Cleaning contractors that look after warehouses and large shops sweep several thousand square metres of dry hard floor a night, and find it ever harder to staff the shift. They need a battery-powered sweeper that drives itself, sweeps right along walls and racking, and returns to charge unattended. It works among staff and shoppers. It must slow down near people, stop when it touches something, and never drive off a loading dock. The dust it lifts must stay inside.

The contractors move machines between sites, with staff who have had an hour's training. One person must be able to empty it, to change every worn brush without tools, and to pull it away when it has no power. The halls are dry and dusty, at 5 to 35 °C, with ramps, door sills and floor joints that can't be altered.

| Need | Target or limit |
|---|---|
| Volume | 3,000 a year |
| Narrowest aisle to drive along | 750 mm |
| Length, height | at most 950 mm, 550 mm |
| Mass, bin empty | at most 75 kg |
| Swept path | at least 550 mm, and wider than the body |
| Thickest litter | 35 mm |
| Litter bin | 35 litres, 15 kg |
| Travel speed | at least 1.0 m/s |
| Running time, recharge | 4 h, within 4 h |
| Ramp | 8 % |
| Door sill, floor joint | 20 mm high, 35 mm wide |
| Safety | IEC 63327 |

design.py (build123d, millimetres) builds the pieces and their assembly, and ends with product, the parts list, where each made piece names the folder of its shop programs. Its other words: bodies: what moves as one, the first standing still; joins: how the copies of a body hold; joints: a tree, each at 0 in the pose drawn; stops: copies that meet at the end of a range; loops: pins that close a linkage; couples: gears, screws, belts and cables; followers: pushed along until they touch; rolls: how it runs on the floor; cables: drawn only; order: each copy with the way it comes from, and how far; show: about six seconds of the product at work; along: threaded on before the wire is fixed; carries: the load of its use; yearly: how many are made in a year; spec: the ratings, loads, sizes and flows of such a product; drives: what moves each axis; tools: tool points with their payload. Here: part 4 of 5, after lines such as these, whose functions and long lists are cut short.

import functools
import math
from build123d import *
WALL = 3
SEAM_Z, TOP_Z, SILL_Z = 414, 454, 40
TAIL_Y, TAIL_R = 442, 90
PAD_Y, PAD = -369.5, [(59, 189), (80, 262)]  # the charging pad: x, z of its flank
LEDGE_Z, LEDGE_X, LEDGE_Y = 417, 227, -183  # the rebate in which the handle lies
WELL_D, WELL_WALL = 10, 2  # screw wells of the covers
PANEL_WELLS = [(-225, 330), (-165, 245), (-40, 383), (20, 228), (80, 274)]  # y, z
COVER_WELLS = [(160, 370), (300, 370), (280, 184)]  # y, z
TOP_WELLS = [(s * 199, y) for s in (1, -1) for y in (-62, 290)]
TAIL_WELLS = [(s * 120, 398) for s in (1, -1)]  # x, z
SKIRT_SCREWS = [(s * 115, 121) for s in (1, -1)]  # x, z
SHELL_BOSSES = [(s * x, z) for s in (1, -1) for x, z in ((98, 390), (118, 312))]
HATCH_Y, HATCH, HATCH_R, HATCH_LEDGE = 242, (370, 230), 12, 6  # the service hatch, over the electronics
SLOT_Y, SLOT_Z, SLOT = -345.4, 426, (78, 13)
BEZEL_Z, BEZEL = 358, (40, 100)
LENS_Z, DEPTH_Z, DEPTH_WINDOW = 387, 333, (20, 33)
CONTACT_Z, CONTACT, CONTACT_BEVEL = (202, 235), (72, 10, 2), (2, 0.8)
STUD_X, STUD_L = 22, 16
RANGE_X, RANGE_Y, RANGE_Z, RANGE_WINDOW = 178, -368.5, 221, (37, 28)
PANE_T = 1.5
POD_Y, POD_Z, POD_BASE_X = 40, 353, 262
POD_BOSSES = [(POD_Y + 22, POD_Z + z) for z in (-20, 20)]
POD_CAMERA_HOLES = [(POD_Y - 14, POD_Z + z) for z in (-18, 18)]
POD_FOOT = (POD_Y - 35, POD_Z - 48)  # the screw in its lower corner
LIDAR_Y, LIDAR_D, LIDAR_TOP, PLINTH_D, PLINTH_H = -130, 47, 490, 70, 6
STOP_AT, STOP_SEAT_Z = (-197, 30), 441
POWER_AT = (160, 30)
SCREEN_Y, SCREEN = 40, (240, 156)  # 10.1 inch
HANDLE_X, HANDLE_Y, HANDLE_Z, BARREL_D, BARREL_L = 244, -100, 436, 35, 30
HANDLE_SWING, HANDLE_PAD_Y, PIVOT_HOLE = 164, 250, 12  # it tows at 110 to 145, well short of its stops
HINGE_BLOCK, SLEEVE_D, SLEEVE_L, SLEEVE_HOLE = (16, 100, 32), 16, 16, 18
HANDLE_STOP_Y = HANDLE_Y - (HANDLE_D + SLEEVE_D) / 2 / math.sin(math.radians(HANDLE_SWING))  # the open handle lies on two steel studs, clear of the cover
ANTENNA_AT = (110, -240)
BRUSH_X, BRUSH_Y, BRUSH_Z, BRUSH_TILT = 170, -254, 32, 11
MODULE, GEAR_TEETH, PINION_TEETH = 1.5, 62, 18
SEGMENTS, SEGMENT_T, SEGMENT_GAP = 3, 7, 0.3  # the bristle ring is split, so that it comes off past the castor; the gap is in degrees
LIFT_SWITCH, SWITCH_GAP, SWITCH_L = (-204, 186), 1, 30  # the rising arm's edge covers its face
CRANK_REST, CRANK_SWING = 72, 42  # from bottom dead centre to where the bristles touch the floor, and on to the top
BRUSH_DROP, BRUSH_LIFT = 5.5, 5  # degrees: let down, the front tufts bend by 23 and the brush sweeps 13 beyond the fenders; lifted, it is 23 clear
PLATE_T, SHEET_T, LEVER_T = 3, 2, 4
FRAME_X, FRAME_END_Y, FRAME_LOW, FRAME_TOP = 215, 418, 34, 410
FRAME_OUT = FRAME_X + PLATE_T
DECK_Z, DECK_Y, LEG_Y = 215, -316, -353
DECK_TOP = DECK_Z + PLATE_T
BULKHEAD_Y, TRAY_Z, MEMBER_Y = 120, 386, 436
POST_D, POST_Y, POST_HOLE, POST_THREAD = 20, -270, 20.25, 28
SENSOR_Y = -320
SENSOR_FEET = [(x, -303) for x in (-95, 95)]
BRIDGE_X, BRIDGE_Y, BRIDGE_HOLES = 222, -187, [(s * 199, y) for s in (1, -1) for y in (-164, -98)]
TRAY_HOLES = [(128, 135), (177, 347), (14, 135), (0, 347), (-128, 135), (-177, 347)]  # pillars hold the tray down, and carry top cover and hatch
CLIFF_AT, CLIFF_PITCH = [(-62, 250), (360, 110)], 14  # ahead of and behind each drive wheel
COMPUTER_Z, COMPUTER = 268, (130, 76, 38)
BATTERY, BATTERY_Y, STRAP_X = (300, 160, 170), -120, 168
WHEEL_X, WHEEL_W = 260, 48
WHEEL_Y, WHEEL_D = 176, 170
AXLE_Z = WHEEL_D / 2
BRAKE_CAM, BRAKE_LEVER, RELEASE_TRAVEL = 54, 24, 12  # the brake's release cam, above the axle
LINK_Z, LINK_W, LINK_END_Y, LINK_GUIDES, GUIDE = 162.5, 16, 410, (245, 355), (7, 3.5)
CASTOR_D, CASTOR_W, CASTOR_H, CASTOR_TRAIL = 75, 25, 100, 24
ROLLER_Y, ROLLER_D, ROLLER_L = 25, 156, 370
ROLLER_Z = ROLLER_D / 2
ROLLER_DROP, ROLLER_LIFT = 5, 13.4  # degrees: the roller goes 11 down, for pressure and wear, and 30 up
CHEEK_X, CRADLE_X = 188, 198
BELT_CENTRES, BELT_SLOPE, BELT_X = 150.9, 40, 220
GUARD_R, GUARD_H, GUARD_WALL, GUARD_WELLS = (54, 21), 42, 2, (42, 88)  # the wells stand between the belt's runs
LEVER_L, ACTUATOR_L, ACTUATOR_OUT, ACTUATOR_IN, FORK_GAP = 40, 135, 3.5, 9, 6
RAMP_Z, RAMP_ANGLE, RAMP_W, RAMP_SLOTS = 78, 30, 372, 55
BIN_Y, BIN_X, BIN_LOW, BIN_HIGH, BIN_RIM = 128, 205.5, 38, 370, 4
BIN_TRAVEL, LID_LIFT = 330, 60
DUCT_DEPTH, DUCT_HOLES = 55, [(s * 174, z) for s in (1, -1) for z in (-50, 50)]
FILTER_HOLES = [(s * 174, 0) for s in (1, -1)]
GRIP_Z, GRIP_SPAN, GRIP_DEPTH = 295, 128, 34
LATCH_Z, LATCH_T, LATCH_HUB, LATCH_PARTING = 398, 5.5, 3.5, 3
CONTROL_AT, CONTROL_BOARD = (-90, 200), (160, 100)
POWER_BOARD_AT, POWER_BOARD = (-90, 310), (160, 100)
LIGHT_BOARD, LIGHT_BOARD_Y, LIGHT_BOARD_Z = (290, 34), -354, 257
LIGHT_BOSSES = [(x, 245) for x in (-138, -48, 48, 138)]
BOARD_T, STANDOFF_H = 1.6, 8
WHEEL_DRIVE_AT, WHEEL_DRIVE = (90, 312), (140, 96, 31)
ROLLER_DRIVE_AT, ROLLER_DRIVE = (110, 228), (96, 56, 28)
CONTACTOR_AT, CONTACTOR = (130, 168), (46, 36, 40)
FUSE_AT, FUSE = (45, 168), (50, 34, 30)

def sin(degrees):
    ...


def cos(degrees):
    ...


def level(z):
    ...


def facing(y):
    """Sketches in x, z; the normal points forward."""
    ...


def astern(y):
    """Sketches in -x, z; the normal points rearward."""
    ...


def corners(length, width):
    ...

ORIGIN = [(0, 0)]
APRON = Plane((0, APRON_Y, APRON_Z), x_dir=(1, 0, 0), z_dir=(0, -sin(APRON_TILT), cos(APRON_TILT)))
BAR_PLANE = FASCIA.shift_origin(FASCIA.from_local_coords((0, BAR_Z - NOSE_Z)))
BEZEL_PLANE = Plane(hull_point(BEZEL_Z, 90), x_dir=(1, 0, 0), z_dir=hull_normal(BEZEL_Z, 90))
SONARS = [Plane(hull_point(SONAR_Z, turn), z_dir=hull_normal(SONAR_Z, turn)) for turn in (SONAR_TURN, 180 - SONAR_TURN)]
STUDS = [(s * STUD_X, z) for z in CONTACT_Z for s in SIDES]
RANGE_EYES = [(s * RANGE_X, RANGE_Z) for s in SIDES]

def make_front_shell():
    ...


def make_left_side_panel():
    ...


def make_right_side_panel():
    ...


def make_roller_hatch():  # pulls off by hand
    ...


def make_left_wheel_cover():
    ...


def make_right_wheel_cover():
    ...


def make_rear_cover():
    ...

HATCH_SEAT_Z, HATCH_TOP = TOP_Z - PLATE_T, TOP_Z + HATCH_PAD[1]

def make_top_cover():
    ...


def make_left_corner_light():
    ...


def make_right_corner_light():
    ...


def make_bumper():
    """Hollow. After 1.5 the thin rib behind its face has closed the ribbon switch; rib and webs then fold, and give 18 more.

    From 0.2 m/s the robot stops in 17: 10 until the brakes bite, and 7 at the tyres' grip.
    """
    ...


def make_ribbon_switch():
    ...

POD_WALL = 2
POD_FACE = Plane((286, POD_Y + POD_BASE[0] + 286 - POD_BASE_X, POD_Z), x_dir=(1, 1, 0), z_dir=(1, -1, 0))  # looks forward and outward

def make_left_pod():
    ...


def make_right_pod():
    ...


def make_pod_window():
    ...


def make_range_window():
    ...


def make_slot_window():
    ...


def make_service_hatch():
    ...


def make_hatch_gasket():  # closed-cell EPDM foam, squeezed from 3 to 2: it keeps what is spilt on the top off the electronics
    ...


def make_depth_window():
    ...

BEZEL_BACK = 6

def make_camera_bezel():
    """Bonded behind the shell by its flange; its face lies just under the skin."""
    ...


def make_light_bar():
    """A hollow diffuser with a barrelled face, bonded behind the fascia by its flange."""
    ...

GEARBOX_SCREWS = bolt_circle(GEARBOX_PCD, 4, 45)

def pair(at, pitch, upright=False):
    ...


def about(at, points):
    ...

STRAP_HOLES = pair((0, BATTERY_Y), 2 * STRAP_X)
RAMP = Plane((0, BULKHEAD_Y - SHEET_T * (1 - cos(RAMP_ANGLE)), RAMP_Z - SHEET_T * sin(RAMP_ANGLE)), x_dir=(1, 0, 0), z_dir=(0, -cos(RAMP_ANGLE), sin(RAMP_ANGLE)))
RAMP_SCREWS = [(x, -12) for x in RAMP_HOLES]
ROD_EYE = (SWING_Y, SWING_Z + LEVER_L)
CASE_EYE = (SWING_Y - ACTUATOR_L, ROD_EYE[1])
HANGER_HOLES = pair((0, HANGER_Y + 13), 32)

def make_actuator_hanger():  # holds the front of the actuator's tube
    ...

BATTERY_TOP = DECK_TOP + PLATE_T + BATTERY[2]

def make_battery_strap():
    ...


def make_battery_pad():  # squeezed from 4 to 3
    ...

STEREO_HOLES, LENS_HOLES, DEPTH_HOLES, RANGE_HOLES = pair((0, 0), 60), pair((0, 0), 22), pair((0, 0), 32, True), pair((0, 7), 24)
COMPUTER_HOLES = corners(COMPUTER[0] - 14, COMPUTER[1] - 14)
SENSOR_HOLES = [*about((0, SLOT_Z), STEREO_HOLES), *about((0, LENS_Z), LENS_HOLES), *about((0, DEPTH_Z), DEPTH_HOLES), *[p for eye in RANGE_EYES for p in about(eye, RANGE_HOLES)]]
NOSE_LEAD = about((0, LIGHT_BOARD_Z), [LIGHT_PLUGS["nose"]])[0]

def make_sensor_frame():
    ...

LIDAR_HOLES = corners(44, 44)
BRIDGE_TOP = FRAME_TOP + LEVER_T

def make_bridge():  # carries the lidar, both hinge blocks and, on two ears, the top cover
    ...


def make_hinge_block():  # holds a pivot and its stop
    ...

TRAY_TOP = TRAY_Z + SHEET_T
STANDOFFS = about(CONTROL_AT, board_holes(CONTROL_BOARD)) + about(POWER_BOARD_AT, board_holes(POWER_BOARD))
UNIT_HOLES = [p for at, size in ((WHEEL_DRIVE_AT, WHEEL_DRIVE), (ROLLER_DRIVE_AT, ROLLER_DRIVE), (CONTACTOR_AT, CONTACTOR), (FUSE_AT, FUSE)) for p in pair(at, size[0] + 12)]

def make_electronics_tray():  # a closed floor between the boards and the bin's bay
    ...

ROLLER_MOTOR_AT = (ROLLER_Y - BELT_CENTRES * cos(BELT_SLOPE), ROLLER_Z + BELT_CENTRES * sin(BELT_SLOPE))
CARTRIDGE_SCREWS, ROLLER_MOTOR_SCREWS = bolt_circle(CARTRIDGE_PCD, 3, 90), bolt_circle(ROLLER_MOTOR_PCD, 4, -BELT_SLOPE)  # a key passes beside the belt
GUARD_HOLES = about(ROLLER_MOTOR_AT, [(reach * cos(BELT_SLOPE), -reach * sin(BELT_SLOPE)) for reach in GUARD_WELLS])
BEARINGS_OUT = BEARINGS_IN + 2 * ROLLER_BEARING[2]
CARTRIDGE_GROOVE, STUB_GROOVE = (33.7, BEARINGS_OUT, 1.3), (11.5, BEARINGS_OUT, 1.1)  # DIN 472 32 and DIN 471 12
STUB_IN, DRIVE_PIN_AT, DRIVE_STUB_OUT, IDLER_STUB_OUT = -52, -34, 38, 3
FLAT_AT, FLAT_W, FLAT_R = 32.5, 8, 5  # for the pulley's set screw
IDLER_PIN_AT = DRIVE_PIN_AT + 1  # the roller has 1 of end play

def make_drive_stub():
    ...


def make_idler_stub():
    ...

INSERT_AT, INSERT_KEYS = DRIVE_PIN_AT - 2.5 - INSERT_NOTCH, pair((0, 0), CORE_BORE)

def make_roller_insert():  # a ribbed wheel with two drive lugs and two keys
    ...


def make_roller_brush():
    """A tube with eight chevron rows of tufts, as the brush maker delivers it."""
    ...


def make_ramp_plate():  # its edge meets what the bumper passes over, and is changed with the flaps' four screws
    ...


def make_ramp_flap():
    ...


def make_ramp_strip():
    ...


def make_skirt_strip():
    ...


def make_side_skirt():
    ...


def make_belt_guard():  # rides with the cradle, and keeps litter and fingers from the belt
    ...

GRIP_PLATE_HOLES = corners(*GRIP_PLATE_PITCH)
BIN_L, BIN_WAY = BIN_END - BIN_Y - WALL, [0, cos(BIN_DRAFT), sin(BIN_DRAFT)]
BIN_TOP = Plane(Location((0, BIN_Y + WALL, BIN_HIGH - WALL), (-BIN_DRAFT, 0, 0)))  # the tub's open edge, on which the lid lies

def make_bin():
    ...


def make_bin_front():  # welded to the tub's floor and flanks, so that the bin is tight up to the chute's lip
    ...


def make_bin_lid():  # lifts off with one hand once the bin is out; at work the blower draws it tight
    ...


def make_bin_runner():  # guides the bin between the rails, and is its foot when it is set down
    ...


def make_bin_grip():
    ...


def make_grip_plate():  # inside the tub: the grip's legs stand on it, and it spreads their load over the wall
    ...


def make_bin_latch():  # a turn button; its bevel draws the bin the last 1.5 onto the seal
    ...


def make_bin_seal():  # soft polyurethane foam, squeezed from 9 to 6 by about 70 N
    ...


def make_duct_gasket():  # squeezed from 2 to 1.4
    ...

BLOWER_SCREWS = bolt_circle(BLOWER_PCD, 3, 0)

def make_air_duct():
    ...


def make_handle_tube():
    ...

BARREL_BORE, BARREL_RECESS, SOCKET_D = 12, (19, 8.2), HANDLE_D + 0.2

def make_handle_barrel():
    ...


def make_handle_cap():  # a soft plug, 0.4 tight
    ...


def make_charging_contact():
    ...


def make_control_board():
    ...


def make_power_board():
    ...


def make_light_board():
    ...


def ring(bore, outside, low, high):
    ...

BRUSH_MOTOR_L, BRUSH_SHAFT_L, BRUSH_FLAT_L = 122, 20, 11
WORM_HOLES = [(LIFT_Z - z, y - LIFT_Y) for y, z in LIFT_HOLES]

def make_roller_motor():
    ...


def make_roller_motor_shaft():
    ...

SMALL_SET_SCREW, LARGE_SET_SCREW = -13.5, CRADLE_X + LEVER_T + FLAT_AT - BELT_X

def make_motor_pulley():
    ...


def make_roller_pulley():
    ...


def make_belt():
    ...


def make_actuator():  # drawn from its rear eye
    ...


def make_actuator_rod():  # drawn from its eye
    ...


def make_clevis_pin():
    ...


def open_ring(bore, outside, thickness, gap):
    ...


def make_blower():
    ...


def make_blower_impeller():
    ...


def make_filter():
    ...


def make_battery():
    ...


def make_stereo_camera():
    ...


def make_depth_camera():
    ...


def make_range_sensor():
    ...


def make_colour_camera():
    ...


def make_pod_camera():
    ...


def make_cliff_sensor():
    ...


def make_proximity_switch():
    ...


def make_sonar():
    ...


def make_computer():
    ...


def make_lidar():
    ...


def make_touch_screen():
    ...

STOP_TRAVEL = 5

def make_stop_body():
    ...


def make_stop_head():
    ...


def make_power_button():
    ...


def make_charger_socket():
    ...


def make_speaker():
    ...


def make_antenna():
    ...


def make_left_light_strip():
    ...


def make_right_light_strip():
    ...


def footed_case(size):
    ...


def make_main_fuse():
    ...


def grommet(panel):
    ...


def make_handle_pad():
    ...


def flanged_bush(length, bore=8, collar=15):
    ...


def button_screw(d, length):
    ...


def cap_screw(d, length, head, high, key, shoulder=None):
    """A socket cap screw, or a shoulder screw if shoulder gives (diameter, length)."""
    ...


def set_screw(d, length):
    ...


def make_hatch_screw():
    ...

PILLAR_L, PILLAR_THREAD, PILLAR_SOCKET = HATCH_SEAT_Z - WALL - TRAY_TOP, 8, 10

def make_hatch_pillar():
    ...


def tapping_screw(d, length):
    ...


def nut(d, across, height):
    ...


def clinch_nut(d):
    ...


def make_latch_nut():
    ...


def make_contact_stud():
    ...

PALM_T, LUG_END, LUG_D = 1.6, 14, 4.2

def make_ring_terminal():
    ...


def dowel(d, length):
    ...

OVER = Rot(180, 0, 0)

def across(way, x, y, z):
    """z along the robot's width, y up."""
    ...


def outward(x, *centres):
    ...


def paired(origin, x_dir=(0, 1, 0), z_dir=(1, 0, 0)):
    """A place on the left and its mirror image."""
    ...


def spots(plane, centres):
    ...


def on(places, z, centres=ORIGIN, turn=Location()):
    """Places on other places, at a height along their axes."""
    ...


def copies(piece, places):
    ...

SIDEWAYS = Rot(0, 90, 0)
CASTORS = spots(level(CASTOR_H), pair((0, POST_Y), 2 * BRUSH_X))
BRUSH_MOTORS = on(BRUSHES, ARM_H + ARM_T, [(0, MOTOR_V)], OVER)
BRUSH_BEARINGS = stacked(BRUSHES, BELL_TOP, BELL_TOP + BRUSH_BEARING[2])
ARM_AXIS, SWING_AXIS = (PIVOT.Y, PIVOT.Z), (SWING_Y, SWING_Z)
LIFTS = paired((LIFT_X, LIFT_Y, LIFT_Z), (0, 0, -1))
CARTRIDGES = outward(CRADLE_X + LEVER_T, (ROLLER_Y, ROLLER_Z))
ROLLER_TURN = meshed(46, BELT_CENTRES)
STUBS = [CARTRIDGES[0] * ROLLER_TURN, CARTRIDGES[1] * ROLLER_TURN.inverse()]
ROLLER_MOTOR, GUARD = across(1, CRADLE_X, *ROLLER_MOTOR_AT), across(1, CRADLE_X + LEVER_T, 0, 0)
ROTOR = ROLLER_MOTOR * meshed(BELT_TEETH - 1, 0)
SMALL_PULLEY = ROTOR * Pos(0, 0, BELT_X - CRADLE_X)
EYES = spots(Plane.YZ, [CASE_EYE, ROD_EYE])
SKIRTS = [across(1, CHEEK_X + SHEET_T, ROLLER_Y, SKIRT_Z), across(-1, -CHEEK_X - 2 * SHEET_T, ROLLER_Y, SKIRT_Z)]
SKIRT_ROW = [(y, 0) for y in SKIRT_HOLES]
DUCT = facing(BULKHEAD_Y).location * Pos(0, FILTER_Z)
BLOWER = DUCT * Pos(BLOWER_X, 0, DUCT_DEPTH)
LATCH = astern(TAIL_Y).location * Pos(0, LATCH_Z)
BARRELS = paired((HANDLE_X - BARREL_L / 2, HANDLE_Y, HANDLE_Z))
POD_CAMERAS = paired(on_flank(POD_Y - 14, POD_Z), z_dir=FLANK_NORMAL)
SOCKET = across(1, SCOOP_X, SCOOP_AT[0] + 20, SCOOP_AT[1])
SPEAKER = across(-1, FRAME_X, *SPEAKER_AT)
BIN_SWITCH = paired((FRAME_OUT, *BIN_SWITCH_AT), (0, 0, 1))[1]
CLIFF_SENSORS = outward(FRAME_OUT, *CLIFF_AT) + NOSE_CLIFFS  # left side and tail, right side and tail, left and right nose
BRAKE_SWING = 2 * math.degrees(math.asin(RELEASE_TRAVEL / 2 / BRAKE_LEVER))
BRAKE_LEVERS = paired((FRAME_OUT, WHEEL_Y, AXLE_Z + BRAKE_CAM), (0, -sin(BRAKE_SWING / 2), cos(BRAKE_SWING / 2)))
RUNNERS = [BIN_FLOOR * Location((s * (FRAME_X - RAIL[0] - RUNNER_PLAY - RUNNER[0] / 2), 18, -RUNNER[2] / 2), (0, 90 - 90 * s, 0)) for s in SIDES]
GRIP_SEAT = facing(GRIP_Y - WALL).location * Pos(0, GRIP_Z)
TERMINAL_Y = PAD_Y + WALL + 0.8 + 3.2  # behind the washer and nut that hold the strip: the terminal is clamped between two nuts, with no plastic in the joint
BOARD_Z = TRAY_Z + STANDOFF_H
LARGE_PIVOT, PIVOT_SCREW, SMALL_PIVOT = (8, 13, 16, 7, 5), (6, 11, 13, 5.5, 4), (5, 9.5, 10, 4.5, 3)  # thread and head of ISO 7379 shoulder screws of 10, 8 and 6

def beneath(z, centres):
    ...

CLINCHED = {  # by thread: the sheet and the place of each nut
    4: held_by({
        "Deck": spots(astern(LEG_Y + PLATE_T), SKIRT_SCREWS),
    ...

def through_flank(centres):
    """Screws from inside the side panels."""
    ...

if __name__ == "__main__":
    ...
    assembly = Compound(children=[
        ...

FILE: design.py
        *copies(open_ring(27.3, CARTRIDGE_GROOVE[0], 1.2, 8), on(CARTRIDGES, BEARINGS_OUT)),  # Cartridge circlip
        *copies(open_ring(STUB_GROOVE[0], 15.1, 1, 2), on(STUBS, BEARINGS_OUT)),  # Stub circlip
        STUBS[0] * make_drive_stub(),  # Drive stub
        STUBS[1] * make_idler_stub(),  # Idler stub
        *copies(dowel(5, 30), [stub * Pos(-15, 0, at) * SIDEWAYS for stub, at in zip(STUBS, (DRIVE_PIN_AT, IDLER_PIN_AT))]),  # Drive pin
        *copies(make_roller_insert(), on(STUBS, INSERT_AT)),  # Roller insert
        across(1, 0, ROLLER_Y, ROLLER_Z) * ROLLER_TURN * make_roller_brush(),  # Roller brush
        ROLLER_MOTOR * make_roller_motor(),  # Roller motor
        ROTOR * make_roller_motor_shaft(),  # Roller motor shaft
        *copies(button_screw(4, 10), on([ROLLER_MOTOR], LEVER_T, ROLLER_MOTOR_SCREWS)),  # Roller motor screw
        SMALL_PULLEY * make_motor_pulley(),  # Motor pulley
        SMALL_PULLEY * Pos(8, 0, SMALL_SET_SCREW) * SIDEWAYS * set_screw(4, 5),  # Pulley set screw
        STUBS[0] * Pos(0, 0, BELT_X - CRADLE_X - LEVER_T) * make_roller_pulley(),  # Roller pulley
        STUBS[0] * Pos(FLAT_R + 10, 0, FLAT_AT) * SIDEWAYS * set_screw(5, 10),  # Stub set screw
        across(1, BELT_X, *ROLLER_MOTOR_AT) * Rot(0, 0, -BELT_SLOPE) * make_belt(),  # Belt
        GUARD * make_belt_guard(),  # Belt guard
        *copies(button_screw(4, 6), on([GUARD], GUARD_WALL, GUARD_HOLES)),  # Guard screw
        Pos(0, *CASE_EYE) * make_actuator(),  # Actuator
        Pos(0, *ROD_EYE) * make_actuator_rod(),  # Actuator rod
        Location() * make_actuator_hanger(),  # Actuator hanger
        *copies(button_screw(5, 8), beneath(DECK_Z - PLATE_T, HANGER_HOLES)),  # Hanger screw
        *copies(make_clevis_pin(), EYES),  # Clevis pin
        *copies(open_ring(5, 11, 0.7, 4), on(EYES, -9.8)),  # Clevis clip
        RAMP.location * make_ramp_plate(),  # Ramp plate
        *copies(make_ramp_flap(), spots(RAMP, pair((0, 0), RAMP_W / 2))),  # Ramp flap
        RAMP.location * Pos(0, RAMP_SCREWS[0][1], 3) * make_ramp_strip(),  # Ramp strip
        *copies(button_screw(4, 12), spots(RAMP.offset(3 + SHEET_T), RAMP_SCREWS)),  # Ramp screw
        *copies(make_side_skirt(), SKIRTS),  # Side skirt
        *copies(make_skirt_strip(), on(SKIRTS, 2)),  # Skirt strip
        *copies(button_screw(4, 8), on(SKIRTS, 2 + SHEET_T, SKIRT_ROW)),  # Skirt screw

        Location() * make_bin(),  # Bin
        Location() * make_bin_front(),  # Bin front
        *copies(make_bin_runner(), RUNNERS),  # Bin runner
        BIN_TOP.location * make_bin_lid(),  # Bin lid
        GRIP_SEAT * OVER * make_bin_grip(),  # Bin grip
        GRIP_SEAT * make_grip_plate(),  # Grip plate
        *copies(button_screw(5, 12), on([GRIP_SEAT], SHEET_T, pair((0, 0), GRIP_SPAN))),  # Grip screw
        *copies(clinch_nut(4), on([GRIP_SEAT], SHEET_T, GRIP_PLATE_HOLES)),  # Grip plate nut
        *copies(ring(4.3, 9, 0, 0.8), on([GRIP_SEAT], -WALL, GRIP_PLATE_HOLES, OVER)),  # Grip plate washer
        *copies(button_screw(4, 8), on([GRIP_SEAT], -WALL - 0.8, GRIP_PLATE_HOLES, OVER)),  # Grip plate screw
        LATCH * make_bin_latch(),  # Bin latch
        LATCH * Pos(0, 0, LATCH_HUB) * ring(6.3, 10, 0, 0.5),  # Latch washer
        LATCH * Pos(0, 0, MEMBER_Y - TAIL_Y) * cap_screw(*SMALL_PIVOT, (6, 10)),  # Latch pivot
        facing(MEMBER_Y - PLATE_T).location * Pos(0, LATCH_Z) * make_latch_nut(),  # Latch nut
        astern(BULKHEAD_Y + SHEET_T).location * make_bin_seal(),  # Bin seal
        DUCT * Pos(0, 0, -SHEET_T) * make_filter(),  # Filter
        *copies(button_screw(4, 8), on([DUCT], -SHEET_T - 3, FILTER_HOLES, OVER)),  # Filter screw
        DUCT * make_air_duct(),  # Air duct
        DUCT * make_duct_gasket(),  # Duct gasket
        *copies(button_screw(4, 8), on([DUCT], WALL, DUCT_HOLES)),  # Duct screw
        BLOWER * make_blower(),  # Blower
        BLOWER * make_blower_impeller(),  # Blower impeller
        *copies(button_screw(4, 8), on([BLOWER], -WALL, BLOWER_SCREWS, OVER)),  # Blower screw

        Pos(0, BATTERY_Y, DECK_TOP + PLATE_T) * make_battery(),  # Battery
        Pos(0, BATTERY_Y, DECK_TOP) * make_battery_strap(),  # Battery strap
        Pos(0, BATTERY_Y, BATTERY_TOP - 1) * make_battery_pad(),  # Battery pad
        *copies(button_screw(5, 8), spots(level(DECK_TOP + SHEET_T), STRAP_HOLES)),  # Strap screw
        Location() * make_electronics_tray(),  # Electronics tray
        *copies(make_hatch_pillar(), spots(level(TRAY_TOP), TRAY_HOLES)),  # Hatch pillar
        *copies(ring(3, 4.2, 0, STANDOFF_H), spots(level(TRAY_Z), STANDOFFS)),  # Standoff
        Pos(*CONTROL_AT, BOARD_Z) * make_control_board(),  # Control board
        Pos(*POWER_BOARD_AT, BOARD_Z) * make_power_board(),  # Power board
        *copies(button_screw(3, 6), spots(level(BOARD_Z + BOARD_T), STANDOFFS)),  # Board screw
        Pos(*WHEEL_DRIVE_AT, TRAY_TOP) * footed_case(WHEEL_DRIVE),  # Wheel drive
        Pos(*ROLLER_DRIVE_AT, TRAY_TOP) * footed_case(ROLLER_DRIVE),  # Roller drive
        Pos(*CONTACTOR_AT, TRAY_TOP) * footed_case(CONTACTOR),  # Contactor
        Pos(*FUSE_AT, TRAY_TOP) * make_main_fuse(),  # Main fuse
        *copies(button_screw(4, 8), spots(level(TRAY_TOP + 3), UNIT_HOLES)),  # Unit screw
        Location() * make_sensor_frame(),  # Sensor frame
        facing(SENSOR_Y).location * Pos(*NOSE_LEAD) * grommet(SHEET_T),  # Nose grommet
        *copies(button_screw(5, 8), spots(level(DECK_TOP + SHEET_T), SENSOR_FEET)),  # Frame screw
        facing(SENSOR_Y).location * Pos(0, SLOT_Z) * make_stereo_camera(),  # Stereo camera
        facing(SENSOR_Y).location * Pos(0, LENS_Z) * make_colour_camera(),  # Colour camera
        facing(SENSOR_Y).location * Pos(0, DEPTH_Z) * make_depth_camera(),  # Depth camera
        *copies(make_range_sensor(), spots(facing(SENSOR_Y), RANGE_EYES)),  # Range sensor
        *copies(button_screw(3, 6), spots(astern(SENSOR_Y + SHEET_T), SENSOR_HOLES)),  # Sensor screw
        astern(SENSOR_Y + SHEET_T).location * Pos(0, COMPUTER_Z) * make_computer(),  # Computer
        *copies(button_screw(3, 6), spots(facing(SENSOR_Y), about((0, COMPUTER_Z), COMPUTER_HOLES))),  # Computer screw
        Location() * make_bridge(),  # Bridge
        *copies(make_hinge_block(), spots(level(BRIDGE_TOP + HINGE_BLOCK[2] / 2), pair((0, BRIDGE_Y), 2 * BRIDGE_X - HINGE_BLOCK[0]))),  # Hinge block
        *copies(button_screw(5, 10), spots(level(BRIDGE_TOP), BRIDGE_HOLES)),  # Bridge screw
        Pos(0, LIDAR_Y, BRIDGE_TOP) * make_lidar(),  # Lidar
        *copies(button_screw(4, 10), on([Pos(0, LIDAR_Y)], FRAME_TOP, LIDAR_HOLES, OVER)),  # Lidar screw
        *copies(make_cliff_sensor(), CLIFF_SENSORS),  # Cliff sensor
        *copies(button_screw(3, 8), on(CLIFF_SENSORS, -PLATE_T, pair((0, 0), CLIFF_PITCH), OVER)),  # Cliff sensor screw
        BIN_SWITCH * make_proximity_switch(),  # Bin sensor
        BIN_SWITCH * Pos(0, 0, 5) * button_screw(3, 8),  # Bin sensor screw
        SPEAKER * make_speaker(),  # Speaker
        *copies(button_screw(3, 6), on([SPEAKER], 2, corners(42, 42))),  # Speaker screw

        Location() * make_front_shell(),  # Front shell
        *copies(tapping_screw(4.2, 16), spots(astern(SENSOR_Y + SHEET_T), SHELL_BOSSES)),  # Shell screw
        *copies(button_screw(4, 8), spots(facing(LEG_Y - WELL_WALL), SKIRT_SCREWS)),  # Chin screw
        APRON.location * make_bumper(),  # Bumper
        APRON.location * make_ribbon_switch(),  # Ribbon switch
        BEZEL_PLANE.location * make_camera_bezel(),  # Camera bezel
        BEZEL_PLANE.location * Pos(0, DEPTH_Z - BEZEL_Z, -BEZEL_BACK - PANE_T) * make_depth_window(),  # Depth window

        *copies(make_range_window(), spots(facing(RANGE_Y + PANE_T), RANGE_EYES)),  # Range window
        BAR_PLANE.location * make_light_bar(),  # Light bar
        facing(LIGHT_BOARD_Y + BOARD_T).location * Pos(0, LIGHT_BOARD_Z) * make_light_board(),  # Light board
        *copies(tapping_screw(2.9, 9.5), spots(astern(LIGHT_BOARD_Y + BOARD_T), LIGHT_BOSSES)),  # Light board screw
        *copies(make_charging_contact(), spots(facing(PAD_Y + 1), [(0, z) for z in CONTACT_Z])),  # Charging contact
        *copies(make_contact_stud(), spots(facing(PAD_Y + 1), STUDS)),  # Contact stud
        *copies(ring(4.3, 9, 0, 0.8), spots(astern(PAD_Y + WALL), STUDS)),  # Contact washer
        *copies(nut(4, 7, 3.2), spots(astern(PAD_Y + WALL + 0.8), STUDS)),  # Contact nut
        *copies(make_ring_terminal(), spots(astern(TERMINAL_Y), STUDS[::2])),  # Ring terminal
        *copies(ring(4.3, 9, 0, 1), spots(astern(TERMINAL_Y + PALM_T), STUDS[::2])),  # Terminal washer
        *copies(nut(4, 7, 3.2), spots(astern(TERMINAL_Y + PALM_T + 1), STUDS[::2])),  # Terminal nut
        *copies(make_sonar(), [plane.location for plane in SONARS]),  # Sonar
        Location() * make_left_side_panel(),  # Left side panel
        Location() * make_right_side_panel(),  # Right side panel
        Location() * make_roller_hatch(),  # Roller hatch
        *copies(button_screw(4, 8), outward(FRAME_OUT + WELL_WALL, *PANEL_WELLS)),  # Panel screw
        Location() * make_left_pod(),  # Left pod
        Location() * make_right_pod(),  # Right pod
        *copies(tapping_screw(2.9, 13), through_flank(POD_BOSSES)),  # Pod screw
        *copies(button_screw(3, 8), on(through_flank([POD_FOOT]), -WALL - POD_WALL, turn=OVER)),  # Pod foot screw
        *copies(nut(3, 5.5, 2.4), through_flank([POD_FOOT])),  # Pod foot nut
        *copies(make_pod_window(), on(paired(POD_FACE.origin, POD_FACE.x_dir, POD_FACE.z_dir), -POD_WALL - PANE_T)),  # Pod window
        *copies(make_pod_camera(), POD_CAMERAS),  # Pod camera
        *copies(button_screw(3, 8), on(POD_CAMERAS, -WALL, [(0, z - POD_Z) for _, z in POD_CAMERA_HOLES], OVER)),  # Pod camera screw
        Location() * make_left_wheel_cover(),  # Left wheel cover
        Location() * make_right_wheel_cover(),  # Right wheel cover
        *copies(button_screw(4, 8), outward(FRAME_OUT + WELL_WALL, *COVER_WELLS)),  # Wheel cover screw
        SOCKET * make_charger_socket(),  # Charger socket
        SOCKET * Pos(0, 0, -WALL) * OVER * nut(16, 19, 2.5),  # Socket nut
        Location() * make_rear_cover(),  # Rear cover
        *copies(button_screw(4, 8), spots(astern(MEMBER_Y + WELL_WALL), TAIL_WELLS)),  # Rear cover screw
        Location() * make_top_cover(),  # Top cover
        *copies(button_screw(4, 8), spots(level(FRAME_TOP + WELL_WALL), TOP_WELLS)),  # Top cover screw
        Location() * make_hatch_gasket(),  # Hatch gasket
        Pos(0, HATCH_Y, HATCH_TOP) * make_service_hatch(),  # Service hatch
        *copies(make_hatch_screw(), spots(level(HATCH_TOP), TRAY_HOLES)),  # Hatch screw
        Location() * make_left_corner_light(),  # Left corner light
        Location() * make_right_corner_light(),  # Right corner light
        Location() * make_left_light_strip(),  # Left light strip
        Location() * make_right_light_strip(),  # Right light strip
        facing(SLOT_Y).location * Pos(0, SLOT_Z) * make_slot_window(),  # Slot window
        Pos(0, SCREEN_Y, TOP_Z - 2) * make_touch_screen(),  # Touch screen
        Pos(*ANTENNA_AT, TOP_Z - WALL) * make_antenna(),  # Antenna
        Pos(*STOP_AT, STOP_SEAT_Z) * make_stop_body(),  # Stop switch
        Pos(*STOP_AT, STOP_SEAT_Z) * make_stop_head(),  # Stop button
        Pos(*STOP_AT, STOP_SEAT_Z - WALL) * OVER * nut(22, 27, 3),  # Stop nut
        Pos(*POWER_AT, TOP_Z) * make_power_button(),  # Power button
        Pos(*POWER_AT, TOP_Z - WALL) * OVER * nut(19, 22, 3),  # Power button nut
        Pos(0, HANDLE_Y, HANDLE_Z) * make_handle_tube(),  # Handle tube
        *copies(make_handle_barrel(), BARRELS),  # Handle barrel
        *copies(flanged_bush(10, 10, 18), on(BARRELS, 0, turn=OVER)),  # Inner handle bush
        *copies(flanged_bush(10, 10, 18), on(BARRELS, BARREL_L - BARREL_RECESS[1])),  # Outer handle bush
        *copies(cap_screw(*LARGE_PIVOT, (10, 30)), outward(BRIDGE_X, (HANDLE_Y, HANDLE_Z))),  # Handle pivot
        *copies(ring(10.5, SLEEVE_D, 0, SLEEVE_L), outward(BRIDGE_X, (HANDLE_STOP_Y, HANDLE_Z))),  # Handle stop sleeve
        *copies(cap_screw(10, 30, SLEEVE_D, 10, 8), outward(BRIDGE_X + SLEEVE_L, (HANDLE_STOP_Y, HANDLE_Z))),  # Handle stop screw
        *copies(make_handle_cap(), on(BARRELS, BARREL_L)),  # Handle cap
        *copies(make_handle_pad(), on([Location()], LEDGE_Z, pair((0, HANDLE_PAD_Y), 2 * HANDLE_X), OVER)),  # Handle pad
    ])


# ======== The product
HANDS = ((1, "left", 1), (2, "right", -1))  # copy number, name, side
PER_SIDE = {"Block screw": 4, "Axle screw": 2, "Hub bearing": 2, "Spindle screw": 3, "Housing screw": 3, "Brush motor screw": 4, "Brush bearing inner ring": 2, "Brush bearing outer ring": 2,
            "Disc screw": 3, "Bristle ring segment": SEGMENTS, "Bristle screw": SEGMENTS, "Bracket screw": 2, "Lift motor screw": 4, "Cartridge screw": 3, "Roller bearing inner ring": 2, "Roller bearing outer ring": 2, "Skirt screw": 3,
            "Disc insert": SEGMENTS, "Link sleeve": 2, "Link washer": 2, "Link screw": 2, "Cliff sensor": 2,
            "Cliff sensor screw": 4, "Panel screw": len(PANEL_WELLS), "Pod screw": 2, "Pod camera screw": 2, "Wheel cover screw": 3, "Contact stud": 2, "Cable clip": 2}
UP, DOWN, FRONT, REAR, LEFT, RIGHT = [0, 0, 1], [0, 0, -1], [0, -1, 0], [0, 1, 0], [1, 0, 0], [-1, 0, 0]
BRUSH_UP, BRUSH_DOWN = [0, -sin(BRUSH_TILT), cos(BRUSH_TILT)], [0, sin(BRUSH_TILT), -cos(BRUSH_TILT)]
STUB_NAMES = {1: "Drive stub-1", 2: "Idler stub-1"}


def every(piece, count=1):
    return [f"{piece}-{k + 1}" for k in range(count)]


def own(n, *pieces):
    """The copies of these pieces on side n; single pieces count as side 1."""
    return [copy for piece in pieces for copy in every(piece, n * PER_SIDE.get(piece, 1))[-PER_SIDE.get(piece, 1):]]


def both(*pieces):
    return own(1, *pieces) + own(2, *pieces)


def made(material, finish, *names, **more):
    return {name: {"folder": name.lower().replace(" ", "_"), "material": material, "finish": finish, **more} for name in names}


def standard(designation, *names, **more):
    return {name: {"bought": designation, **more} for name in names}


def unit(designation, material, finish, threads=(), **grams):
    """A bought unit: each keyword is one of its pieces, with its mass. The first has the threads."""
    pieces = {name.replace("_", " "): {"bought": designation, "material": material, "finish": finish, "grams": g} for name, g in grams.items()}
    if threads:
        next(iter(pieces.values()))["threads"] = threads
    return pieces


PITCH = {3: 0.5, 4: 0.7, 5: 0.8, 6: 1, 8: 1.25, 10: 1.5, 12: 1.75, 16: 1, 19: 1, 22: 1.5}


def female(d, centres, depth, start=0):
    return [{"male": False, "d": d, "pitch": PITCH[d], "from": [x, y, start], "to": [x, y, depth]} for x, y in centres]


def male(d, end):
    return [{"male": True, "d": d, "pitch": PITCH[d], "from": [0, 0, 0], "to": [0, 0, end]}]


STEEL, ALUMINIUM, SHELL_GREY, BLACK = "mild steel S235", "aluminium 6061-T6", "#595b61 plastic", "#1d1d1f plastic"
HUB_MOTOR = "brushless hub servo motor 170, 24 V 250 W, 7 N m, encoder 4096, spring brake with an over-centre release lever and its switch"
BRUSH_MOTOR = "planetary gear motor 42, 24 V 35 W, 12:1, 490 rpm, 0.68 N m, Hall encoder for 3.3 V, M3 in the shaft's end"
CASTOR = "stem castor 75 x 25, M12 x 25 in 10.9 with a hexagon socket in its end, polyurethane, 60 kg"
STOP_BUTTON = "emergency stop button 22 mm, head 30, twist release, 2 NC, 24 V 3 A"

PIECES = {
    **made(STEEL, "black paint", "Deck", "Left side plate", "Right side plate", "Bulkhead", "Rear member", "Cross tube", "Cliff lug", "Bin rail", "Actuator lug", "Roller hood", "Roller cheek",
           "Door frame", "Roller door", "Leg gusset", "Idler lever",
           "Battery tray", "Brush arm", "Arm shaft", "Cradle shaft", "Drive arm", "Idler arm", "Cradle lever", "Actuator hanger", "Left lift bracket", "Right lift bracket"),
    **made(ALUMINIUM, "black anodised aluminium", "Ramp strip"),
    **made(STEEL, "black paint", "Skirt strip"),
    **made(STEEL, "zinc steel", "Battery strap", "Sensor frame", "Bridge", "Hinge block", "Electronics tray"),
    **made("steel C45", "blackened steel", "Drive stub", "Idler stub"),
    **made("sintered steel", "steel", "Brush pinion"),
    **made(ALUMINIUM, "aluminium", "Brush spindle", "Lift crank", "Bearing cartridge"),
    **made(ALUMINIUM, "black anodised aluminium", "Axle block", "Axle cap", "Bin grip"),
    **made(ALUMINIUM, "#4a4b4f paint", "Handle tube", "Handle barrel"),
    **made("brass C260", "nickel", "Charging contact"),
    **made("PC-ABS", SHELL_GREY, "Front shell", "Left side panel", "Right side panel", "Left wheel cover", "Right wheel cover", "Rear cover"),
    **made("PC-ABS", "#515255 plastic", "Top cover"),
    **made("ABS", BLACK, "Left pod", "Right pod"),
    **made("ABS", "#505156 plastic", "Camera bezel"),
    **made("TPE", "#505156 rubber", "Handle cap"),
    **made("ABS", "#38383b plastic", "Brush housing", "Belt guard"),
    **made("PP", "#2f2f32 plastic", "Brush disc"),
    **made("PP", "#404145 plastic", "Bin", "Bin front", "Bin runner", "Bin lid", "Air duct"),
    **made("acetal (POM)", "white plastic", "Brush gear"),
    **made("PA6-GF30", BLACK, "Roller insert", "Bin latch"),
    **made("PC", "#6fc8f0 plastic", "Light bar", "Left corner light", "Right corner light"),
    **made("acrylic", "#232326 plastic", "Depth window", "Range window", "Slot window", "Pod window"),
    **made("rubber EPDM", "#333335 rubber", "Bumper"),
    **made("rubber NR", "black rubber", "Ramp flap", "Side skirt"),
    **made("foam", "black foam", "Bin seal", "Duct gasket", "Battery pad"),
    **made("FR4", "green", "Control board", "Power board", "Light board"),
    **made("structural steel S355", "black paint", "Castor post"),
    **made(STEEL, "zinc steel", "Release link", "Grip plate"),
    **made("aluminium 5052-H32", "#515255 paint", "Service hatch"),
    **made("PC-ABS", SHELL_GREY, "Roller hatch"),
    **made(STEEL, "black paint", "Ramp beam"),
    **made("structural steel S355", "black paint", "Ramp plate"),
    **made("foam", "black foam", "Hatch gasket"),

    **unit(HUB_MOTOR, "steel", "black paint", Hub_stator=1900, Hub_rotor=1100, Hub_bearing=32, Brake_lever=13),
    **unit(HUB_MOTOR, "rubber", "black rubber", Tyre=440),
    **unit(CASTOR, "steel", "black paint", male(12, 25), Castor_head=69, Castor_fork=118),
    **unit(CASTOR, "PA6", BLACK, Castor_wheel=101),
    **unit(BRUSH_MOTOR, "steel", "steel", female(4, GEARBOX_SCREWS, -8), Brush_motor=620),
    **unit(BRUSH_MOTOR, "steel", "steel", female(3, ORIGIN, BRUSH_SHAFT_L - 9, BRUSH_SHAFT_L), Brush_motor_shaft=10),
    **unit("worm gear motor 58 x 40, 24 V 12 W, 10 rpm, 3.5 N m, self-locking, Hall encoder for 3.3 V", "steel", "zinc steel", female(4, WORM_HOLES, -6), Lift_motor=382, Lift_motor_shaft=18),
    **unit("brushless motor 57, 24 V 125 W, 3000 rpm, 0.4 N m, Hall sensors", "steel", "black paint", female(4, ROLLER_MOTOR_SCREWS, -8), Roller_motor=976, Roller_motor_shaft=24),
    **unit("linear actuator, lead screw, 24 V 20 W, 500 N, self-locking, position potentiometer, end switches set to a stroke of 12.5", "aluminium", "black paint", Actuator=340, Actuator_rod=60),
    **unit("brushless blower motor with impeller and scroll 124, 24 V 90 W, driver built in", "PA6-GF30", BLACK, female(4, BLOWER_SCREWS, 7), Blower=560, Blower_impeller=90),
    **unit("timing pulley HTD 5M, 16 teeth, 15 wide, bore 8", "aluminium", "aluminium", [{**female(4, ORIGIN, 0)[0], "from": [8.5, 0, SMALL_SET_SCREW], "to": [3.5, 0, SMALL_SET_SCREW]}], Motor_pulley=25),
    **unit("timing pulley HTD 5M, 60 teeth, 15 wide, bore 12", "aluminium", "aluminium", [{**female(5, ORIGIN, 0)[0], "from": [15, 0, LARGE_SET_SCREW], "to": [5.4, 0, LARGE_SET_SCREW]}], Roller_pulley=375),
    **unit("timing belt HTD 500-5M-15", "rubber", "black rubber", Belt=30),
    **unit("ring brush segment, a third of 340, 30 nylon tufts", "PA6", BLACK, Bristle_ring_segment=60),
    **unit("roller brush 156 x 370, nylon tufts in chevrons", "PA6", BLACK, Roller_brush=780),
    **unit("pleated panel filter 300 x 116 x 40, class E11, with a gasket in its flange", "paper", "white", Filter=260),
    **unit("ball bearing 6810-2RS, 50 x 65 x 7", "steel", "steel", Brush_bearing_inner_ring=22, Brush_bearing_outer_ring=30),
    **unit("ball bearing 6201-2RS, 12 x 32 x 10", "steel", "steel", Roller_bearing_inner_ring=12, Roller_bearing_outer_ring=25),
    **unit("LiFePO4 battery pack 25.6 V 45 Ah, with protection (BMS), charge counter, CAN port, thermistor and covered terminals", "ABS", "#27324a plastic", Battery=11000),
    **unit("two-channel servo drive, 24 V, 2 x 15 A (30 A peak), CAN, brake outputs", "aluminium", "black anodised aluminium", Wheel_drive=430),
    **unit("brushless motor drive, 24 V 10 A (20 A peak)", "aluminium", "black anodised aluminium", Roller_drive=170),
    **unit("DC contactor, two poles of 40 A, coil 24 V 4 W", "PBT-GF30", BLACK, Contactor=160),
    **unit("switchable circuit breaker (resettable fuse) 40 A 48 V, covered terminals", "PBT-GF30", BLACK, Main_fuse=85),
    **unit("vision computer, 12 V 15 W, finned case, Wi-Fi and 4G", "aluminium", "black anodised aluminium", female(3, COMPUTER_HOLES, 6), Computer=520),
    **unit("2D lidar, 360 degrees, 25 m, 5 V 2 W", "PC", "#33323f plastic", female(4, LIDAR_HOLES, 8), Lidar=165),
    **unit("stereo depth camera, USB-C, 5 V 2 W", "aluminium", BLACK, female(3, STEREO_HOLES, 6), Stereo_camera=55),
    **unit("wide-angle colour camera, USB-C, 5 V 1 W", "aluminium", BLACK, female(3, LENS_HOLES, 6), Colour_camera=35),
    **unit("time-of-flight camera, USB-C, 5 V 2 W", "aluminium", BLACK, female(3, DEPTH_HOLES, 6), Depth_camera=45),
    **unit("side depth camera, USB, 5 V 2 W", "aluminium", BLACK, female(3, [(0, z - POD_Z) for _, z in POD_CAMERA_HOLES], 6), Pod_camera=45),
    **unit("line-laser range sensor, 5 V 0.5 W", "ABS", BLACK, female(3, RANGE_HOLES, 6), Range_sensor=30),
    **unit("infrared time-of-flight cliff sensor, 5 V 0.2 W", "ABS", BLACK, female(3, pair((0, 0), CLIFF_PITCH), 6), Cliff_sensor=15),
    **unit("ultrasonic sensor 9 mm, 5 V 0.1 W", "ABS", BLACK, Sonar=5),
    **unit("inductive proximity sensor M8x1 x 30, range 2, 5 V 10 mA", "brass", "nickel", [{**male(8, -SWITCH_L)[0], "pitch": 1}], Lift_sensor=8),
    **unit("flat optical proximity sensor, 5 V 10 mA", "PBT-GF30", BLACK, Bin_sensor=4),
    **unit("safety ribbon switch 11 x 5, self-adhesive, closes at 3 N, 8k2 end resistor, 24 V 10 mA", "rubber", "black rubber", Ribbon_switch=45),  # sold straight, and drawn as it is stuck on
    **unit("loudspeaker 52 mm, 8 ohm 3 W", "steel", "black paint", Speaker=95),
    **unit("touch screen 10.1 inch with cover glass, 12 V 5 W", "glass", "#101114 plastic", Touch_screen=420),
    **unit("self-adhesive Wi-Fi and 4G antenna", "ABS", BLACK, Antenna=8),
    **unit("self-adhesive LED strip 75 mm, 24 V 0.6 W", "silicone", "white", Left_light_strip=3, Right_light_strip=3),  # one article, drawn as it is stuck on each side
    **unit(STOP_BUTTON, "PA6", BLACK, male(22, -13), Stop_switch=28),
    **unit(STOP_BUTTON, "PA6", "#d8232a plastic", Stop_button=8),
    **unit("panel push button 19 mm, latching, 36 V 5 A", "stainless steel", "stainless steel", male(19, -26), Power_button=22),
    **unit("circular panel socket GX16, 4 sunk female contacts, 2 x 7 A", "zinc", "nickel", male(16, -12), Charger_socket=12),
    **unit("thin panel nut M22x1.5, hexagon 27, 3 thick, brass", "brass", "nickel", female(22, ORIGIN, 3), Stop_nut=6),
    **unit("thin panel nut M19x1, hexagon 22, 3 thick, brass", "brass", "nickel", female(19, ORIGIN, 3), Power_button_nut=3.5),
    **unit("thin panel nut M16x1, hexagon 19, 2.5 thick, brass", "brass", "nickel", female(16, ORIGIN, 2.5), Socket_nut=2.4),
    **unit("weld stud M4 x 16, ISO 13918 PT, brass", "brass", "brass", male(4, -STUD_L), Contact_stud=1.7),
    **unit("bare ring terminal 2.5 mm2, M4", "copper", "tin", Ring_terminal=1.2),
    **unit("grooved clevis pin 6 x 21, zinc-plated", "steel", "zinc steel", Clevis_pin=6),
    **standard("shoulder screw 6 x 10, M5, ISO 7379, 12.9, with locking patch", "Crank pin", "Latch pivot", material="steel", finish="blackened steel", grams=6, threads=male(5, -9.5)),
    **standard("shoulder screw 10 x 30, M8, ISO 7379, 12.9, with locking patch", "Handle pivot", material="steel", finish="blackened steel", grams=33, threads=male(8, -13)),
    **standard("knurled thumb screw DIN 464 M3 x 12, with locking patch", "Bristle screw", material="steel", finish="blackened steel", grams=4, threads=male(3, -12)),
    **standard("knurled thumb screw DIN 464 M4 x 6, with locking patch", "Door screw", material="steel", finish="zinc steel", grams=8, threads=male(4, -6)),
    **standard("knurled thumb screw DIN 464 M5 x 10, with locking patch", "Idler screw", material="steel", finish="zinc steel", grams=16, threads=male(5, -10)),
    **standard("hexagon spacer M4 x 60, male and female", "Hatch pillar", material="steel", finish="zinc steel", grams=20, threads=male(4, -PILLAR_THREAD) + female(4, ORIGIN, PILLAR_L - PILLAR_SOCKET, PILLAR_L)),
    **standard("steel spacer sleeve 7 x 4.2 x 3.5", "Link sleeve", material="steel", finish="zinc steel", grams=0.7),
    **standard("large washer ISO7093 M4, 12 x 1", "Link washer", material="steel", finish="zinc steel", grams=0.8),
    **standard("conical spring washer DIN 6796 M4, 4.3 x 9 x 1, free height 1.3", "Terminal washer", material="spring steel", finish="zinc steel", grams=0.4),
    **standard("shoulder screw 8 x 10, M6, ISO 7379, 12.9, with locking patch", "Outer arm pivot", "Inner arm pivot", "Cradle pivot", material="steel", finish="blackened steel", grams=12, threads=male(6, -11)),
    **standard("steel spacer sleeve 16 x 10.5 x 16", "Handle stop sleeve", material="steel", finish="blackened steel", grams=14),
    **standard("large washer ISO7093 M3, 9 x 0.8", "Pinion washer", material="steel", finish="zinc steel", grams=0.35),
    **standard("self-adhesive cable clip for 7 mm, base 20 x 20", "Cable clip", material="PA6", finish="black plastic", grams=1.4),
    **standard("flanged plain bush 8 x 10 x 5.5, flange 15, plastic", "Outer arm bush", "Inner arm bush", "Cradle bush", material="PA6", finish="dark grey plastic", grams=0.4),
    **standard("flanged plain bush 10 x 12 x 10, flange 18, plastic", "Inner handle bush", "Outer handle bush", material="PA6", finish="dark grey plastic", grams=0.7),
    **standard("spiral retaining ring (circlip) for a 50 shaft, 1.5 thick", "Spindle circlip", material="spring steel", finish="blackened steel", grams=6, flexible=True),
    **standard("bore circlip DIN 472 32 x 1.2, groove 33.7 x 1.3", "Cartridge circlip", material="spring steel", finish="blackened steel", grams=2.5, flexible=True),
    **standard("shaft circlip DIN 471 12 x 1, groove 11.5 x 1.1", "Stub circlip", material="spring steel", finish="blackened steel", grams=0.5, flexible=True),
    **standard("push-in rubber grommet for a 20 mm hole, 20 x 15, 3 mm panel", "Grommet", "Hatch grommet", material="rubber", finish="black rubber", grams=2),
    **standard("push-in rubber grommet for a 20 mm hole, 20 x 15, 2 mm panel", "Nose grommet", material="rubber", finish="black rubber", grams=1.8),
    # Screws in metal threads, and the castors' stems, go in with medium thread locker; thumb screws and the hatch's screws go in dry
    # The screws that bear on the covers have a nylon patch and go in dry too: thread locker cracks PC-ABS and ABS
    **standard("ISO7380 M3x6", "Board screw", "Sensor screw", "Computer screw", "Speaker screw"),
    **standard("ISO7380 M3x8", "Pinion screw", "Cliff sensor screw", "Bin sensor screw"),
    **standard("ISO7380 M3x8 with nylon locking patch", "Pod camera screw", "Pod foot screw"),
    **standard("ISO7380 M4x6", "Guard screw"),
    **standard("ISO7380 M4x8", "Spindle screw", "Brush motor screw", "Lift motor screw", "Cartridge screw", "Duct screw", "Blower screw", "Grip plate screw", "Skirt screw", "Filter screw", "Unit screw"),
    **standard("ISO7380 M4x8 with nylon locking patch", "Chin screw", "Panel screw", "Wheel cover screw", "Rear cover screw", "Top cover screw", finish="blackened steel"),
    **standard("ISO7380 M4x10", "Roller motor screw", "Lidar screw", "Link screw"),
    **standard("ISO7380 M4x12", "Ramp screw"),
    **standard("ISO10642 M4x16", "Hatch screw", finish="blackened steel"),
    **standard("ISO7380 M5x8", "Strap screw", "Frame screw", "Bracket screw", "Hanger screw"),
    **standard("ISO7380 M5x10", "Bridge screw"),
    **standard("ISO7380 M5x12", "Grip screw"),
    **standard("ISO7380 M6x16", "Block screw"),
    **standard("ISO4762 M8x30", "Axle screw"),
    **standard("ISO4762 M10x30", "Handle stop screw"),
    **standard("CLINCH M4", "M4 clinch nut", "Grip plate nut"),
    **standard("CLINCH M5", "M5 clinch nut", "Idler nut"),
    **standard("INSERT M3x6", "Disc insert"),
    **standard("ISO7040 M5", "Latch nut"),
    **standard("ISO4035 M8x1", "Inner sensor nut", "Outer sensor nut"),
    **standard("ISO4026 M4x12", "Crank set screw"),
    **standard("ISO4026 M4x5", "Pulley set screw"),
    **standard("ISO4026 M5x10", "Stub set screw"),
    **standard("TAPPING 2.9x9.5", "Housing screw", "Light board screw"),
    **standard("TAPPING 2.9x13", "Pod screw"),
    **standard("TAPPING 4.2x13", "Disc screw"),
    **standard("TAPPING 4.2x16", "Shell screw"),
    **standard("ISO2338 5x30", "Drive pin"),
    **standard("ISO2338 5x8", "Idler dowel"),
    **standard("ISO4032 M3", "Pod foot nut"),
    **standard("ISO4032 M4", "Contact nut", "Terminal nut", material="brass", finish="brass"),
    **standard("ISO7089 M4", "Contact washer", "Grip plate washer"),
    **standard("wave spring washer 6.3 x 10 x 0.15, free height 1.2, 15 N at 0.5", "Latch washer", material="spring steel", finish="steel", grams=0.1),  # drawn flat, at its fitted height
    **standard("DIN6799 5", "Clevis clip"),
    **standard("STANDOFF M3x8", "Standoff"),
    **standard("FOOT 12x8", "Handle pad"),
}

BODIES = {
    "frame": ["Deck-1"],
    "cradle": own(1, "Cradle shaft", "Drive arm", "Idler lever", "Idler arm", "Idler nut", "Idler screw", "Cradle lever", "Roller motor", "Belt", "Belt guard") + every("Roller motor screw", 4)
    + both("Idler dowel", "Guard screw", "Cradle pivot", "Bearing cartridge", "Cartridge screw", "Roller bearing outer ring", "Cartridge circlip"),
    "roller": own(1, "Roller brush", "Drive stub", "Idler stub", "Roller pulley", "Stub set screw") + both("Roller bearing inner ring", "Stub circlip", "Drive pin", "Roller insert"),
    "roller rotor": own(1, "Roller motor shaft", "Motor pulley", "Pulley set screw"),
    "actuator rod": ["Actuator rod-1", "Clevis pin-2", "Clevis clip-2"],
    "impeller": ["Blower impeller-1"],
    "bin": own(1, "Bin", "Bin front", "Bin grip", "Grip plate") + both("Grip screw", "Bin runner")
    + every("Grip plate nut", 4) + every("Grip plate washer", 4) + every("Grip plate screw", 4),
    "bin lid": ["Bin lid-1"],
    "latch": ["Bin latch-1"],
    "handle": ["Handle tube-1"] + both("Handle barrel", "Inner handle bush", "Outer handle bush", "Handle cap"),
    "stop button": ["Stop button-1"],
}


def joined(kind, first, *others):
    return [[other, first, kind] for other in others]


JOINS = [
    *joined("weld", "Deck-1", *own(1, "Left side plate", "Right side plate", "Bulkhead", "Cross tube", "Actuator lug", "Battery tray"), *both("Leg gusset", "Cliff lug")),
    *joined("weld", "Cross tube-1", "Actuator lug-1", *both("Castor post", "Leg gusset")),
    *joined("weld", "Bridge-1", *both("Hinge block")),
    *joined("weld", "Bulkhead-1", "Roller hood-1", "Roller cheek-1", "Door frame-1"),
    *joined("weld", "Roller hood-1", "Roller cheek-1", "Door frame-1"),
    *joined("weld", "Ramp beam-1", "Bulkhead-1", "Roller cheek-1", "Door frame-1"),
    *joined("weld", "Cradle shaft-1", *own(1, "Drive arm", "Idler lever", "Cradle lever")),
    *joined("weld", "Handle tube-1", *both("Handle barrel")),
    *joined("weld", "Bin-1", "Bin front-1", *both("Bin runner")),  # on the hot plate
    *joined("press", "Grip plate-1", *every("Grip plate nut", 4)),
    *joined("press", "Idler lever-1", "Idler nut-1", *both("Idler dowel")),
    *joined("press", "Roller hatch-1", *every("Hatch grommet", 3)),
    *joined("snap", "Right side plate-1", *every("Hatch grommet", 3)),
    *joined("press", "Roller brush-1", *both("Roller insert")),  # a push fit: keys take the torque, and step and drive pin shut each in
    *joined("press", "Electronics tray-1", *every("Standoff", len(STANDOFFS))),
    *[[f"M{size} clinch nut-{k + 1}", sheet, "press"] for size, nuts in CLINCHED.items() for k, (sheet, _) in enumerate(nuts)],
    *joined("snap", "Deck-1", *both("Grommet")),
    *joined("snap", "Sensor frame-1", "Nose grommet-1"),
    *joined("glue", "Bulkhead-1", "Bin seal-1"),
    *joined("glue", "Battery strap-1", "Battery pad-1"),
    *joined("glue", "Camera bezel-1", "Depth window-1"),
    *joined("glue", "Front shell-1", *own(1, "Bumper", "Ribbon switch", "Camera bezel", "Light bar"), *both("Range window", "Sonar")),
    *joined("glue", "Top cover-1", *own(1, "Left corner light", "Right corner light", "Slot window", "Touch screen", "Antenna", "Hatch gasket"), *both("Handle pad")),
]


def joint(name, kind, base, moves, at, axis, span=None, **more):
    return {"name": name, "type": kind, "on": base, "moves": moves, "at": list(at), "axis": axis, **({"range": span} if span else {}), **more}


def drive(name, by, rated, peak, speed, brake=False):
    return {"joint": name, "by": by, "rated": rated, "peak": peak, "speed": speed, "brake": brake}


JOINTS = [
    joint("roller swing", "hinge", "frame", "cradle", (0, *SWING_AXIS), LEFT, [-ROLLER_DROP, ROLLER_LIFT]),
    joint("roller", "hinge", "cradle", "roller", (0, ROLLER_Y, ROLLER_Z), LEFT),
    joint("roller motor", "hinge", "cradle", "roller rotor", ROLLER_MOTOR.position, LEFT),
    joint("roller lift", "slide", "frame", "actuator rod", (0, *ROD_EYE), FRONT, [-ACTUATOR_OUT, ACTUATOR_IN]),
    joint("blower", "hinge", "frame", "impeller", BLOWER.position, REAR),
    joint("bin latch", "hinge", "frame", "latch", LATCH.position, REAR, holds_by=["Latch washer-1", "Bin latch-1"]),
    joint("bin", "slide", "frame", "bin", (0, BIN_Y, BIN_LOW), BIN_WAY, [0, BIN_TRAVEL], after={"bin latch": 90}, comes_out=True, lifts_off=True),  # it only rests on its rails; once home, the rear cover holds it down
    joint("bin lid", "slide", "bin", "bin lid", BIN_TOP.origin, list(BIN_TOP.z_dir), [0, LID_LIFT], after={"bin latch": 90, "bin": BIN_TRAVEL}, comes_out=True, lifts_off=True),
    joint("handle", "hinge", "frame", "handle", (0, HANDLE_Y, HANDLE_Z), LEFT, [0, HANDLE_SWING], holds_by="hand"),
    joint("stop button", "slide", "frame", "stop button", (*STOP_AT, STOP_SEAT_Z), DOWN, [0, STOP_TRAVEL], holds_by=["Stop switch-1", "Stop button-1"]),
]
DRIVES = [
    drive("roller", own(1, "Roller motor", "Roller motor shaft"), 1.4, 3, 4800),
    drive("roller lift", own(1, "Actuator", "Actuator rod"), 500, 700, 6, True),  # no brake: its screw locks itself
    drive("blower", own(1, "Blower", "Blower impeller"), 0.06, 0.12, 72000),
]
COUPLES = [{"follows": "roller motor", "drive": "roller", "between": ["Motor pulley-1", "Roller pulley-1"], "belt": "Belt-1"}]
FOLLOWERS = [{"joint": "roller swing", "between": ["Cradle lever-1", "Clevis pin-2"], "toward": -1}]
LOOPS = []
STOPS = [{"joint": "handle", "at": 0, "between": ["Handle tube-1", "Handle pad-1"]},
         {"joint": "handle", "at": HANDLE_SWING, "between": ["Handle tube-1", "Handle stop screw-1"]},
         {"joint": "bin", "at": 0, "between": ["Bin front-1", "Bin seal-1"]},
         {"joint": "bin lid", "at": 0, "between": ["Bin lid-1", "Bin-1"]},
         {"joint": "stop button", "at": STOP_TRAVEL, "between": ["Stop button-1", "Stop switch-1"]}]

for n, hand, side in HANDS:
    plate, bracket = f"{hand.title()} side plate-1", f"{hand.title()} lift bracket-1"
    BODIES |= {
        f"{hand} wheel": own(n, "Hub rotor", "Hub bearing", "Tyre"),
        f"{hand} castor fork": own(n, "Castor fork"),
        f"{hand} castor wheel": own(n, "Castor wheel"),
        f"{hand} arm": own(n, "Brush arm", "Arm shaft", "Outer arm pivot", "Inner arm pivot", "Brush spindle", "Spindle screw", "Brush housing", "Housing screw", "Brush motor", "Brush motor screw",
                           "Brush bearing inner ring", "Spindle circlip"),
        f"{hand} brush": own(n, "Brush gear", "Brush bearing outer ring", "Brush disc", "Disc insert", "Disc screw", "Bristle ring segment", "Bristle screw"),
        f"{hand} pinion": own(n, "Brush motor shaft", "Brush pinion", "Pinion washer", "Pinion screw"),
        f"{hand} crank": own(n, "Lift motor shaft", "Lift crank", "Crank set screw", "Crank pin"),
        f"{hand} brake lever": own(n, "Brake lever"),
        f"{hand} release link": own(n, "Release link"),
    }
    JOINS += [
        *joined("weld", plate, "Bulkhead-1", "Cross tube-1", "Rear member-1", f"Bin rail-{n}"),
        *joined("weld", *own(n, "Brush arm", "Arm shaft")),
        *joined("weld", *own(n, "Charging contact", "Contact stud")),
        *joined("press", plate, *own(n, "Outer arm bush", "Cradle bush")),
        *joined("press", bracket, f"Inner arm bush-{n}"),
        *joined("press", *own(n, "Handle barrel", "Inner handle bush", "Outer handle bush")),
        *joined("press", *own(n, "Handle barrel", "Handle cap")),
        *joined("press", *own(n, "Brush gear", "Brush bearing outer ring")),
        *joined("press", *own(n, "Brush disc", "Disc insert")),
        *joined("press", STUB_NAMES[n], *own(n, "Drive pin", "Roller bearing inner ring")),
        *joined("glue", f"{hand.title()} pod-1", f"Pod window-{n}"),
        *joined("glue", f"{hand.title()} corner light-1", f"{hand.title()} light strip-1"),
    ]
    JOINTS += [
        joint(f"{hand} wheel", "hinge", "frame", f"{hand} wheel", (side * WHEEL_X, WHEEL_Y, AXLE_Z), LEFT),
        joint(f"{hand} brake release", "slide", "frame", f"{hand} release link", (side * FRAME_OUT, LINK_GUIDES[0], LINK_Z), REAR, [0, RELEASE_TRAVEL]),
        joint(f"{hand} brake cam", "hinge", "frame", f"{hand} brake lever", BRAKE_LEVERS[n - 1].position, RIGHT, [0, BRAKE_SWING], holds_by=own(n, "Hub stator", "Brake lever")),
        joint(f"{hand} castor swivel", "hinge", "frame", f"{hand} castor fork", CASTORS[n - 1].position, UP),
        joint(f"{hand} castor wheel", "hinge", f"{hand} castor fork", f"{hand} castor wheel", (side * BRUSH_X, POST_Y + CASTOR_TRAIL, CASTOR_D / 2), LEFT),
        joint(f"{hand} brush lift", "hinge", "frame", f"{hand} crank", LIFTS[n - 1].position, RIGHT, [-CRANK_REST, CRANK_SWING]),
        joint(f"{hand} arm", "hinge", "frame", f"{hand} arm", (side * BRUSH_X, *ARM_AXIS), RIGHT, [-BRUSH_DROP, BRUSH_LIFT]),
        joint(f"{hand} brush", "hinge", f"{hand} arm", f"{hand} brush", BRUSH_BEARINGS[2 * n - 1].position, BRUSH_UP),
        joint(f"{hand} brush motor", "hinge", f"{hand} arm", f"{hand} pinion", BRUSH_MOTORS[n - 1].position, BRUSH_UP),
    ]
    DRIVES += [
        drive(f"{hand} wheel", own(n, "Hub stator", "Hub rotor"), 7, 18, 810, True),
        drive(f"{hand} brush", own(n, "Brush motor", "Brush motor shaft"), 2, 3.4, 840),  # the bridge's current limit sets the peak
        drive(f"{hand} brush lift", own(n, "Lift motor", "Lift motor shaft"), 3.5, 6, 60, True),  # no brake: its worm locks itself
    ]
    COUPLES.append({"follows": f"{hand} brush motor", "drive": f"{hand} brush", "ratio": -GEAR_TEETH / PINION_TEETH, "between": own(n, "Brush pinion", "Brush gear")})
    FOLLOWERS.append({"joint": f"{hand} arm", "between": own(n, "Brush arm", "Crank pin"), "toward": -1})
    LOOPS.append({"between": [f"{hand} release link", f"{hand} brake lever"], "at": list((BRAKE_LEVERS[n - 1] * Pos(BRAKE_LEVER, 0, 2)).position), "axis": LEFT, "type": "slot", "along": UP})
    STOPS += [{"joint": f"{hand} brake release", "at": at, "between": [f"Release link-{n}", f"Link sleeve-{2 * n}"]} for at in (0, RELEASE_TRAVEL)]


# ---- Order of assembly
def put(names, way=None, travel=30):
    names = [names] if isinstance(names, str) else names
    return {"put": names, **({"from": list(way), "travel": travel} if way else {})}


def built(name, steps, way, travel):
    """A group that is built on the bench and goes in as one."""
    return [{"group": name, "steps": steps}, put(f"@{name}", way, travel)]


def axis_of(place, local=(0, 0, 1)):
    return list((place * Pos(*local)).position - place.position)
